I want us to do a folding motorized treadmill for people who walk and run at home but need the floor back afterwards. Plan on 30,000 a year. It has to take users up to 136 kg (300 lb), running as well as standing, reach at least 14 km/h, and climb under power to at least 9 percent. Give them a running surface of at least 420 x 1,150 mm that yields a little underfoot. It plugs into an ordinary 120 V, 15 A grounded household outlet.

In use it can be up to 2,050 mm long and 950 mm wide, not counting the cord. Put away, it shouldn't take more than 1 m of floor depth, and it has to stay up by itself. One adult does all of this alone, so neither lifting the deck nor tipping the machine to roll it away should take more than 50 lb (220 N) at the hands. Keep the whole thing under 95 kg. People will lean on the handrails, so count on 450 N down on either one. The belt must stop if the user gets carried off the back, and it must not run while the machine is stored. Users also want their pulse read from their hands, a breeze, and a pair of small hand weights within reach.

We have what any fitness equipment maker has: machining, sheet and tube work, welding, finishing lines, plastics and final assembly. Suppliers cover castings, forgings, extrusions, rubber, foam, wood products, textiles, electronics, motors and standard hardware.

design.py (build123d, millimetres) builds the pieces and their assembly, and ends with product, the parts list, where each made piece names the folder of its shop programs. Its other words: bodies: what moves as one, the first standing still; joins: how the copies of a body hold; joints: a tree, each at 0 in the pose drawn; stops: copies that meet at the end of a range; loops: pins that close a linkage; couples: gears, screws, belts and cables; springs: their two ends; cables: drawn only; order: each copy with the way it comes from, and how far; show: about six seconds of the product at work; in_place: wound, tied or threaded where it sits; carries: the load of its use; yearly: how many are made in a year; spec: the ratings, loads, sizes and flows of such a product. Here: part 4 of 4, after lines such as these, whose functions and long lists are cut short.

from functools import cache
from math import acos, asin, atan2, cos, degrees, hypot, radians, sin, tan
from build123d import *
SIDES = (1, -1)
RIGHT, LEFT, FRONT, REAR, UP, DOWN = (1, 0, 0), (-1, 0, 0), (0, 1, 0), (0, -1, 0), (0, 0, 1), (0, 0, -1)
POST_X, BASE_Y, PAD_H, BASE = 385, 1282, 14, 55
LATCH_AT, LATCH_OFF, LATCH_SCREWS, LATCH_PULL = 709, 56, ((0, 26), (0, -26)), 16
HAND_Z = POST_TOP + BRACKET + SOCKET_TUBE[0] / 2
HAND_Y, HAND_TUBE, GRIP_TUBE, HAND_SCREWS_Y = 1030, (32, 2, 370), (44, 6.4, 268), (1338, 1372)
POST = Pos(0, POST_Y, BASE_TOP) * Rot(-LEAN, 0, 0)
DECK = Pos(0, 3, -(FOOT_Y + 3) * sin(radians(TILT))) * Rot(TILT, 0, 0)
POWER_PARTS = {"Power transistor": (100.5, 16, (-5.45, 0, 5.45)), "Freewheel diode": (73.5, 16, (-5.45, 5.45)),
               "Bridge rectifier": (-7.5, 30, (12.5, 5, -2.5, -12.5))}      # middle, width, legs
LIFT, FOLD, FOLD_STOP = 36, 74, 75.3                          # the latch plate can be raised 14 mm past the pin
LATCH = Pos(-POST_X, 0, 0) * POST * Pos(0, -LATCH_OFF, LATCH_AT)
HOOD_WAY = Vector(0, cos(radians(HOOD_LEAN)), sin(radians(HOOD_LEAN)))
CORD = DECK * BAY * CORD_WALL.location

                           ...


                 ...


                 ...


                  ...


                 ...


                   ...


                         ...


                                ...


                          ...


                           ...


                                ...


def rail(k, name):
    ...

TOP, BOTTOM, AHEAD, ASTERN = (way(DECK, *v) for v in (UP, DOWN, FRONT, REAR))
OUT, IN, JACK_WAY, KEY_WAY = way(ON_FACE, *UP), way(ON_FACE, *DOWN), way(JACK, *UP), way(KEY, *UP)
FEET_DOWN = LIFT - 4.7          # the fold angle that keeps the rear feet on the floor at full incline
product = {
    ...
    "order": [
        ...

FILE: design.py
        group("board", "Controller-1", put(["@tilt switch"], TOP, 10)),
        group("controller", "Heat sink-1", put(one(*POWER_PARTS), ASTERN, 10), put(copies(3, "Power screw"), ASTERN, 15), put(two("Sink spacer"), BOTTOM, 5),
              put(["@board"], BOTTOM, 40), put(two("Sink screw"), BOTTOM, 15), *inward("Sink bracket", 10),
              put(four("Bracket screw")[::2], RIGHT, 10), put(four("Bracket screw")[1::2], LEFT, 10)),
        rail(1, "Right rail"), rail(2, "Left rail"), group("platform", "Platform-1", put(one("Facing"), TOP, 10), put(one("Batten") + two("Middle isolator"), BOTTOM, 15)),
        *[group(f"lug {k}", f"Pivot lug-{k}", put([f"Pivot nut-{k}"], side, 10)) for k, side in ((1, LEFT), (2, RIGHT))],

        group("deck", "Cross tube-1", put(two("Frame tube"), TOP, 20), put(copies(3, "Cross tube")[1:] + one("Jack beam"), BOTTOM, 20),
              put(["@lug 1"], TOP, 20), put(["@lug 2"], TOP, 20), put(two("Rear plate"), ASTERN, 20),
              put(one("Latch plate"), LEFT, 20), put(two("Cushion plate"), BOTTOM, 20), put(two("Jack arch", "Hood clip", "Hood stay") + one("Idler post"), TOP, 60),
              put(["@motor plate"], TOP, 20), put(one("Bulkhead"), TOP, 30), put(one("Bulkhead bush"), RIGHT, 8), put(["Reed nut-1", "Bond nut-2"], TOP, 15), put(four("Foot nut"), BOTTOM, 15),
              put(two("Belt guide", "Cushion", "Platform spacer", "Isolator"), TOP, 60), put(four("Guide screw"), TOP, 20),
              put(two("Cushion tray"), BOTTOM, 20), put(four("Tray screw"), BOTTOM, 30),
              # the endless belts are slipped over platform and rollers before these are bolted down
              put(["@platform"], TOP, 60), put(["@rear roller"], TOP, 60), put(["@front roller"], TOP, 80), {"put": one("Walking belt"), "in_place": "threaded"},
              put(four("Platform bolt"), TOP, 110), put(four("Platform nut"), BOTTOM, 25),
              *[step for k in (1, 2) for step in (put([f"Axle washer-{k}"], BOTTOM, 5), put([f"Axle bolt-{k}"], BOTTOM, 90), put([f"Axle nut-{k}"], TOP, 20))],
              put(two("Tension bolt"), ASTERN, 70),
              put(["@controller"], TOP, 100), put(eight("Controller screw"), TOP, 25), put(four("Bracket nut"), TOP, 10),
              put(["@motor"], TOP, 120), put(two("Motor washer"), BOTTOM, 5), put(two("Motor bolt"), BOTTOM, 25), {"put": one("Motor belt"), "in_place": "threaded"},
              put(one("Idler washer"), RIGHT, 5), put(["@idler"], TOP, 70), put(one("Idler screw"), RIGHT, 30), put(one("Idler nut"), LEFT, 20),
              put(one("Idler spring"), LEFT, 30), put(one("Reed switch"), TOP, 100), put(copies(3, "Wire tie"), TOP, 10),
              put(copies(3, "Lock washer"), TOP, 5), put(copies(3, "Earth lug"), TOP, 5), put(one("Reed screw") + copies(3, "Earth screw"), TOP, 25),
              put(one("Choke"), TOP, 80), put(two("Choke screw"), TOP, 15), put(two("Earth nut", "Choke nut"), BOTTOM, 10),
              put(["@jack"], BOTTOM, 120), put(["Jack bolt-2"], RIGHT, 55), put(["Jack nut-2"], LEFT, 15),
              put(one("Belly pan"), BOTTOM, 180), put(two("Pan screw", "Jack beam screw"), BOTTOM, 20), put(one("Breaker"), AHEAD, 30), put(one("Grommet"), way(CORD, *DOWN), 15),
              put(one("Cable clamp"), TOP, 10), put(one("Pan bush"), BOTTOM, 10),
              put(["@right rail"], TOP, 90), put(["@left rail"], TOP, 90), put(six("Rail screw"), TOP, 30),
              put(one("Right foot", "Left foot"), BOTTOM, 20), put(four("Foot screw"), BOTTOM, 100)),
        put(two("Leg"), REAR, 110), put(two("Leg bolt"), UP, 70), put(two("Leg nut"), DOWN, 15), put(two("Leg cap"), REAR, 75), put(two("Leg cap screw"), DOWN, 15),
        put(two("Wheel"), REAR, 60), put(two("Wheel pin"), LEFT, 50), put(two("End cap"), FRONT, 60), put(two("End cap screw"), UP, 15),
        put(four("Pad"), DOWN, 15), put(four("Pad screw"), DOWN, 25),
        put(one("Bond nut"), UP, 15), put(["Lock washer-4"], UP, 5), put(["Earth lug-4"], UP, 5), put(["Earth screw-4", "Plug-1"], UP, 20),
        put(two("Cable bush"), way(POST, *FRONT), 10),
        put(["@lift frame"], UP, 200), put(two("Lift washer"), UP, 50), *outward("Lift screw", 30),
        put(["@deck"], UP, 200), put(one("Pivot washer"), UP, 40), *inward("Pivot spacer", 35), put(one("Thrust washer"), RIGHT, 10),
        *inward("Spacer washer", 10), *inward("Pivot screw", 55), put(["Jack bolt-1"], RIGHT, 55), put(["Jack nut-1"], LEFT, 20),
        put(one("Hood"), TOP, 120), put(two("Hood screw"), way(DECK, *HOOD_WAY), 20), *[put([f"Stay screw-{k}"], way(DECK, s, 0, tan(radians(2))), 15) for k, s in enumerate(SIDES, 1)],
        *[group(f"handrail {k}", f"Handrail-{k}", put([f"Handrail nut-{k}"], DOWN, 15)) for k in (1, 2)],
        put(["@handrail 1"], REAR, 110), put(["@handrail 2"], REAR, 110), put(two("Handrail screw"), DOWN, 20), put(two("Grip"), REAR, 280), put(two("Handrail cap"), REAR, 20),
        put(four("Pulse contact"), UP, 15),
        group("grille", "Grille-1", put(one("Fan"), IN, 20), put(four("Fan screw"), IN, 35)),
        group("display", "Console board-1", put(one("Display"), OUT, 15), put(one("Lens"), OUT, 20), put(four("Display screw"), IN, 15)),
        group("right keys", "Key panel-1", put(["Keypad-1"], IN, 10)), group("left keys", "Key panel-2", put(["Keypad-2"], IN, 10)),
        group("console", "Console-1", put(["@grille"], OUT, 60), put(two("Grille screw"), IN, 15), put(["@display"], OUT, 40), put(["@right keys"], OUT, 20),
              put(["@left keys"], OUT, 20), put(one("Key switch"), KEY_WAY, 35)),
        put(["@console"], UP, 150), put(two("Cheek screw"), DOWN, 55), put(one("Console base"), DOWN, 120), put(four("Console screw"), DOWN, 55),
        group("knob", "Latch knob-1", put(one("Knob insert"), RIGHT, 15)),
        group("latch", "Latch housing-1", put(one("Latch spring"), RIGHT, 60), put(one("Latch pin"), RIGHT, 75), put(one("Knob washer"), LEFT, 15), put(["@knob"], LEFT, 15)),
        put(["@latch"], way(LATCH, *REAR), 30), put(two("Latch bolt"), way(LATCH, *REAR), 110),
        put(two("Latch saddle"), way(LATCH, *FRONT), 15), put(two("Latch nut"), way(LATCH, *FRONT), 15),
        group("clip", "Key clip-1", put(one("Clip tongue"), REAR, 10), put(two("Clip rivet"), REAR, 10)),
        put(two("Dumbbell"), UP, 50), put(one("Key"), KEY_WAY, 25), put(["@clip"], DOWN, 20),
    ],
    "show": [{"light": True, "seconds": 0.3}, {"move": {"motor": 1980}, "seconds": 1.2, "steady": True},
             {"move": {"incline": LIFT, "fold": FEET_DOWN, "motor": 3960}, "seconds": 1.2, "steady": True}, {"move": {"incline": 0, "fold": 0}, "seconds": 1},
             {"light": False, "seconds": 0.2}, {"move": {"latch": LATCH_PULL}, "seconds": 0.3}, {"move": {"fold": FOLD}, "seconds": 1.6}, {"move": {"latch": 0}, "seconds": 0.4}],
    "carries": [{"on": ["Platform-1"], "newtons": 1335}],
    "spec": {"volts": 120, "watts": 1400, "size": [1800, 850, 1350], "grams": 85000,
             "loads": [{"on": "Handrail-1", "newtons": 450, "way": list(DOWN), "at": [POST_X, HAND_Y + 120, HAND_Z]}, {"joint": "front roller", "newton_metres": 8}]},
}
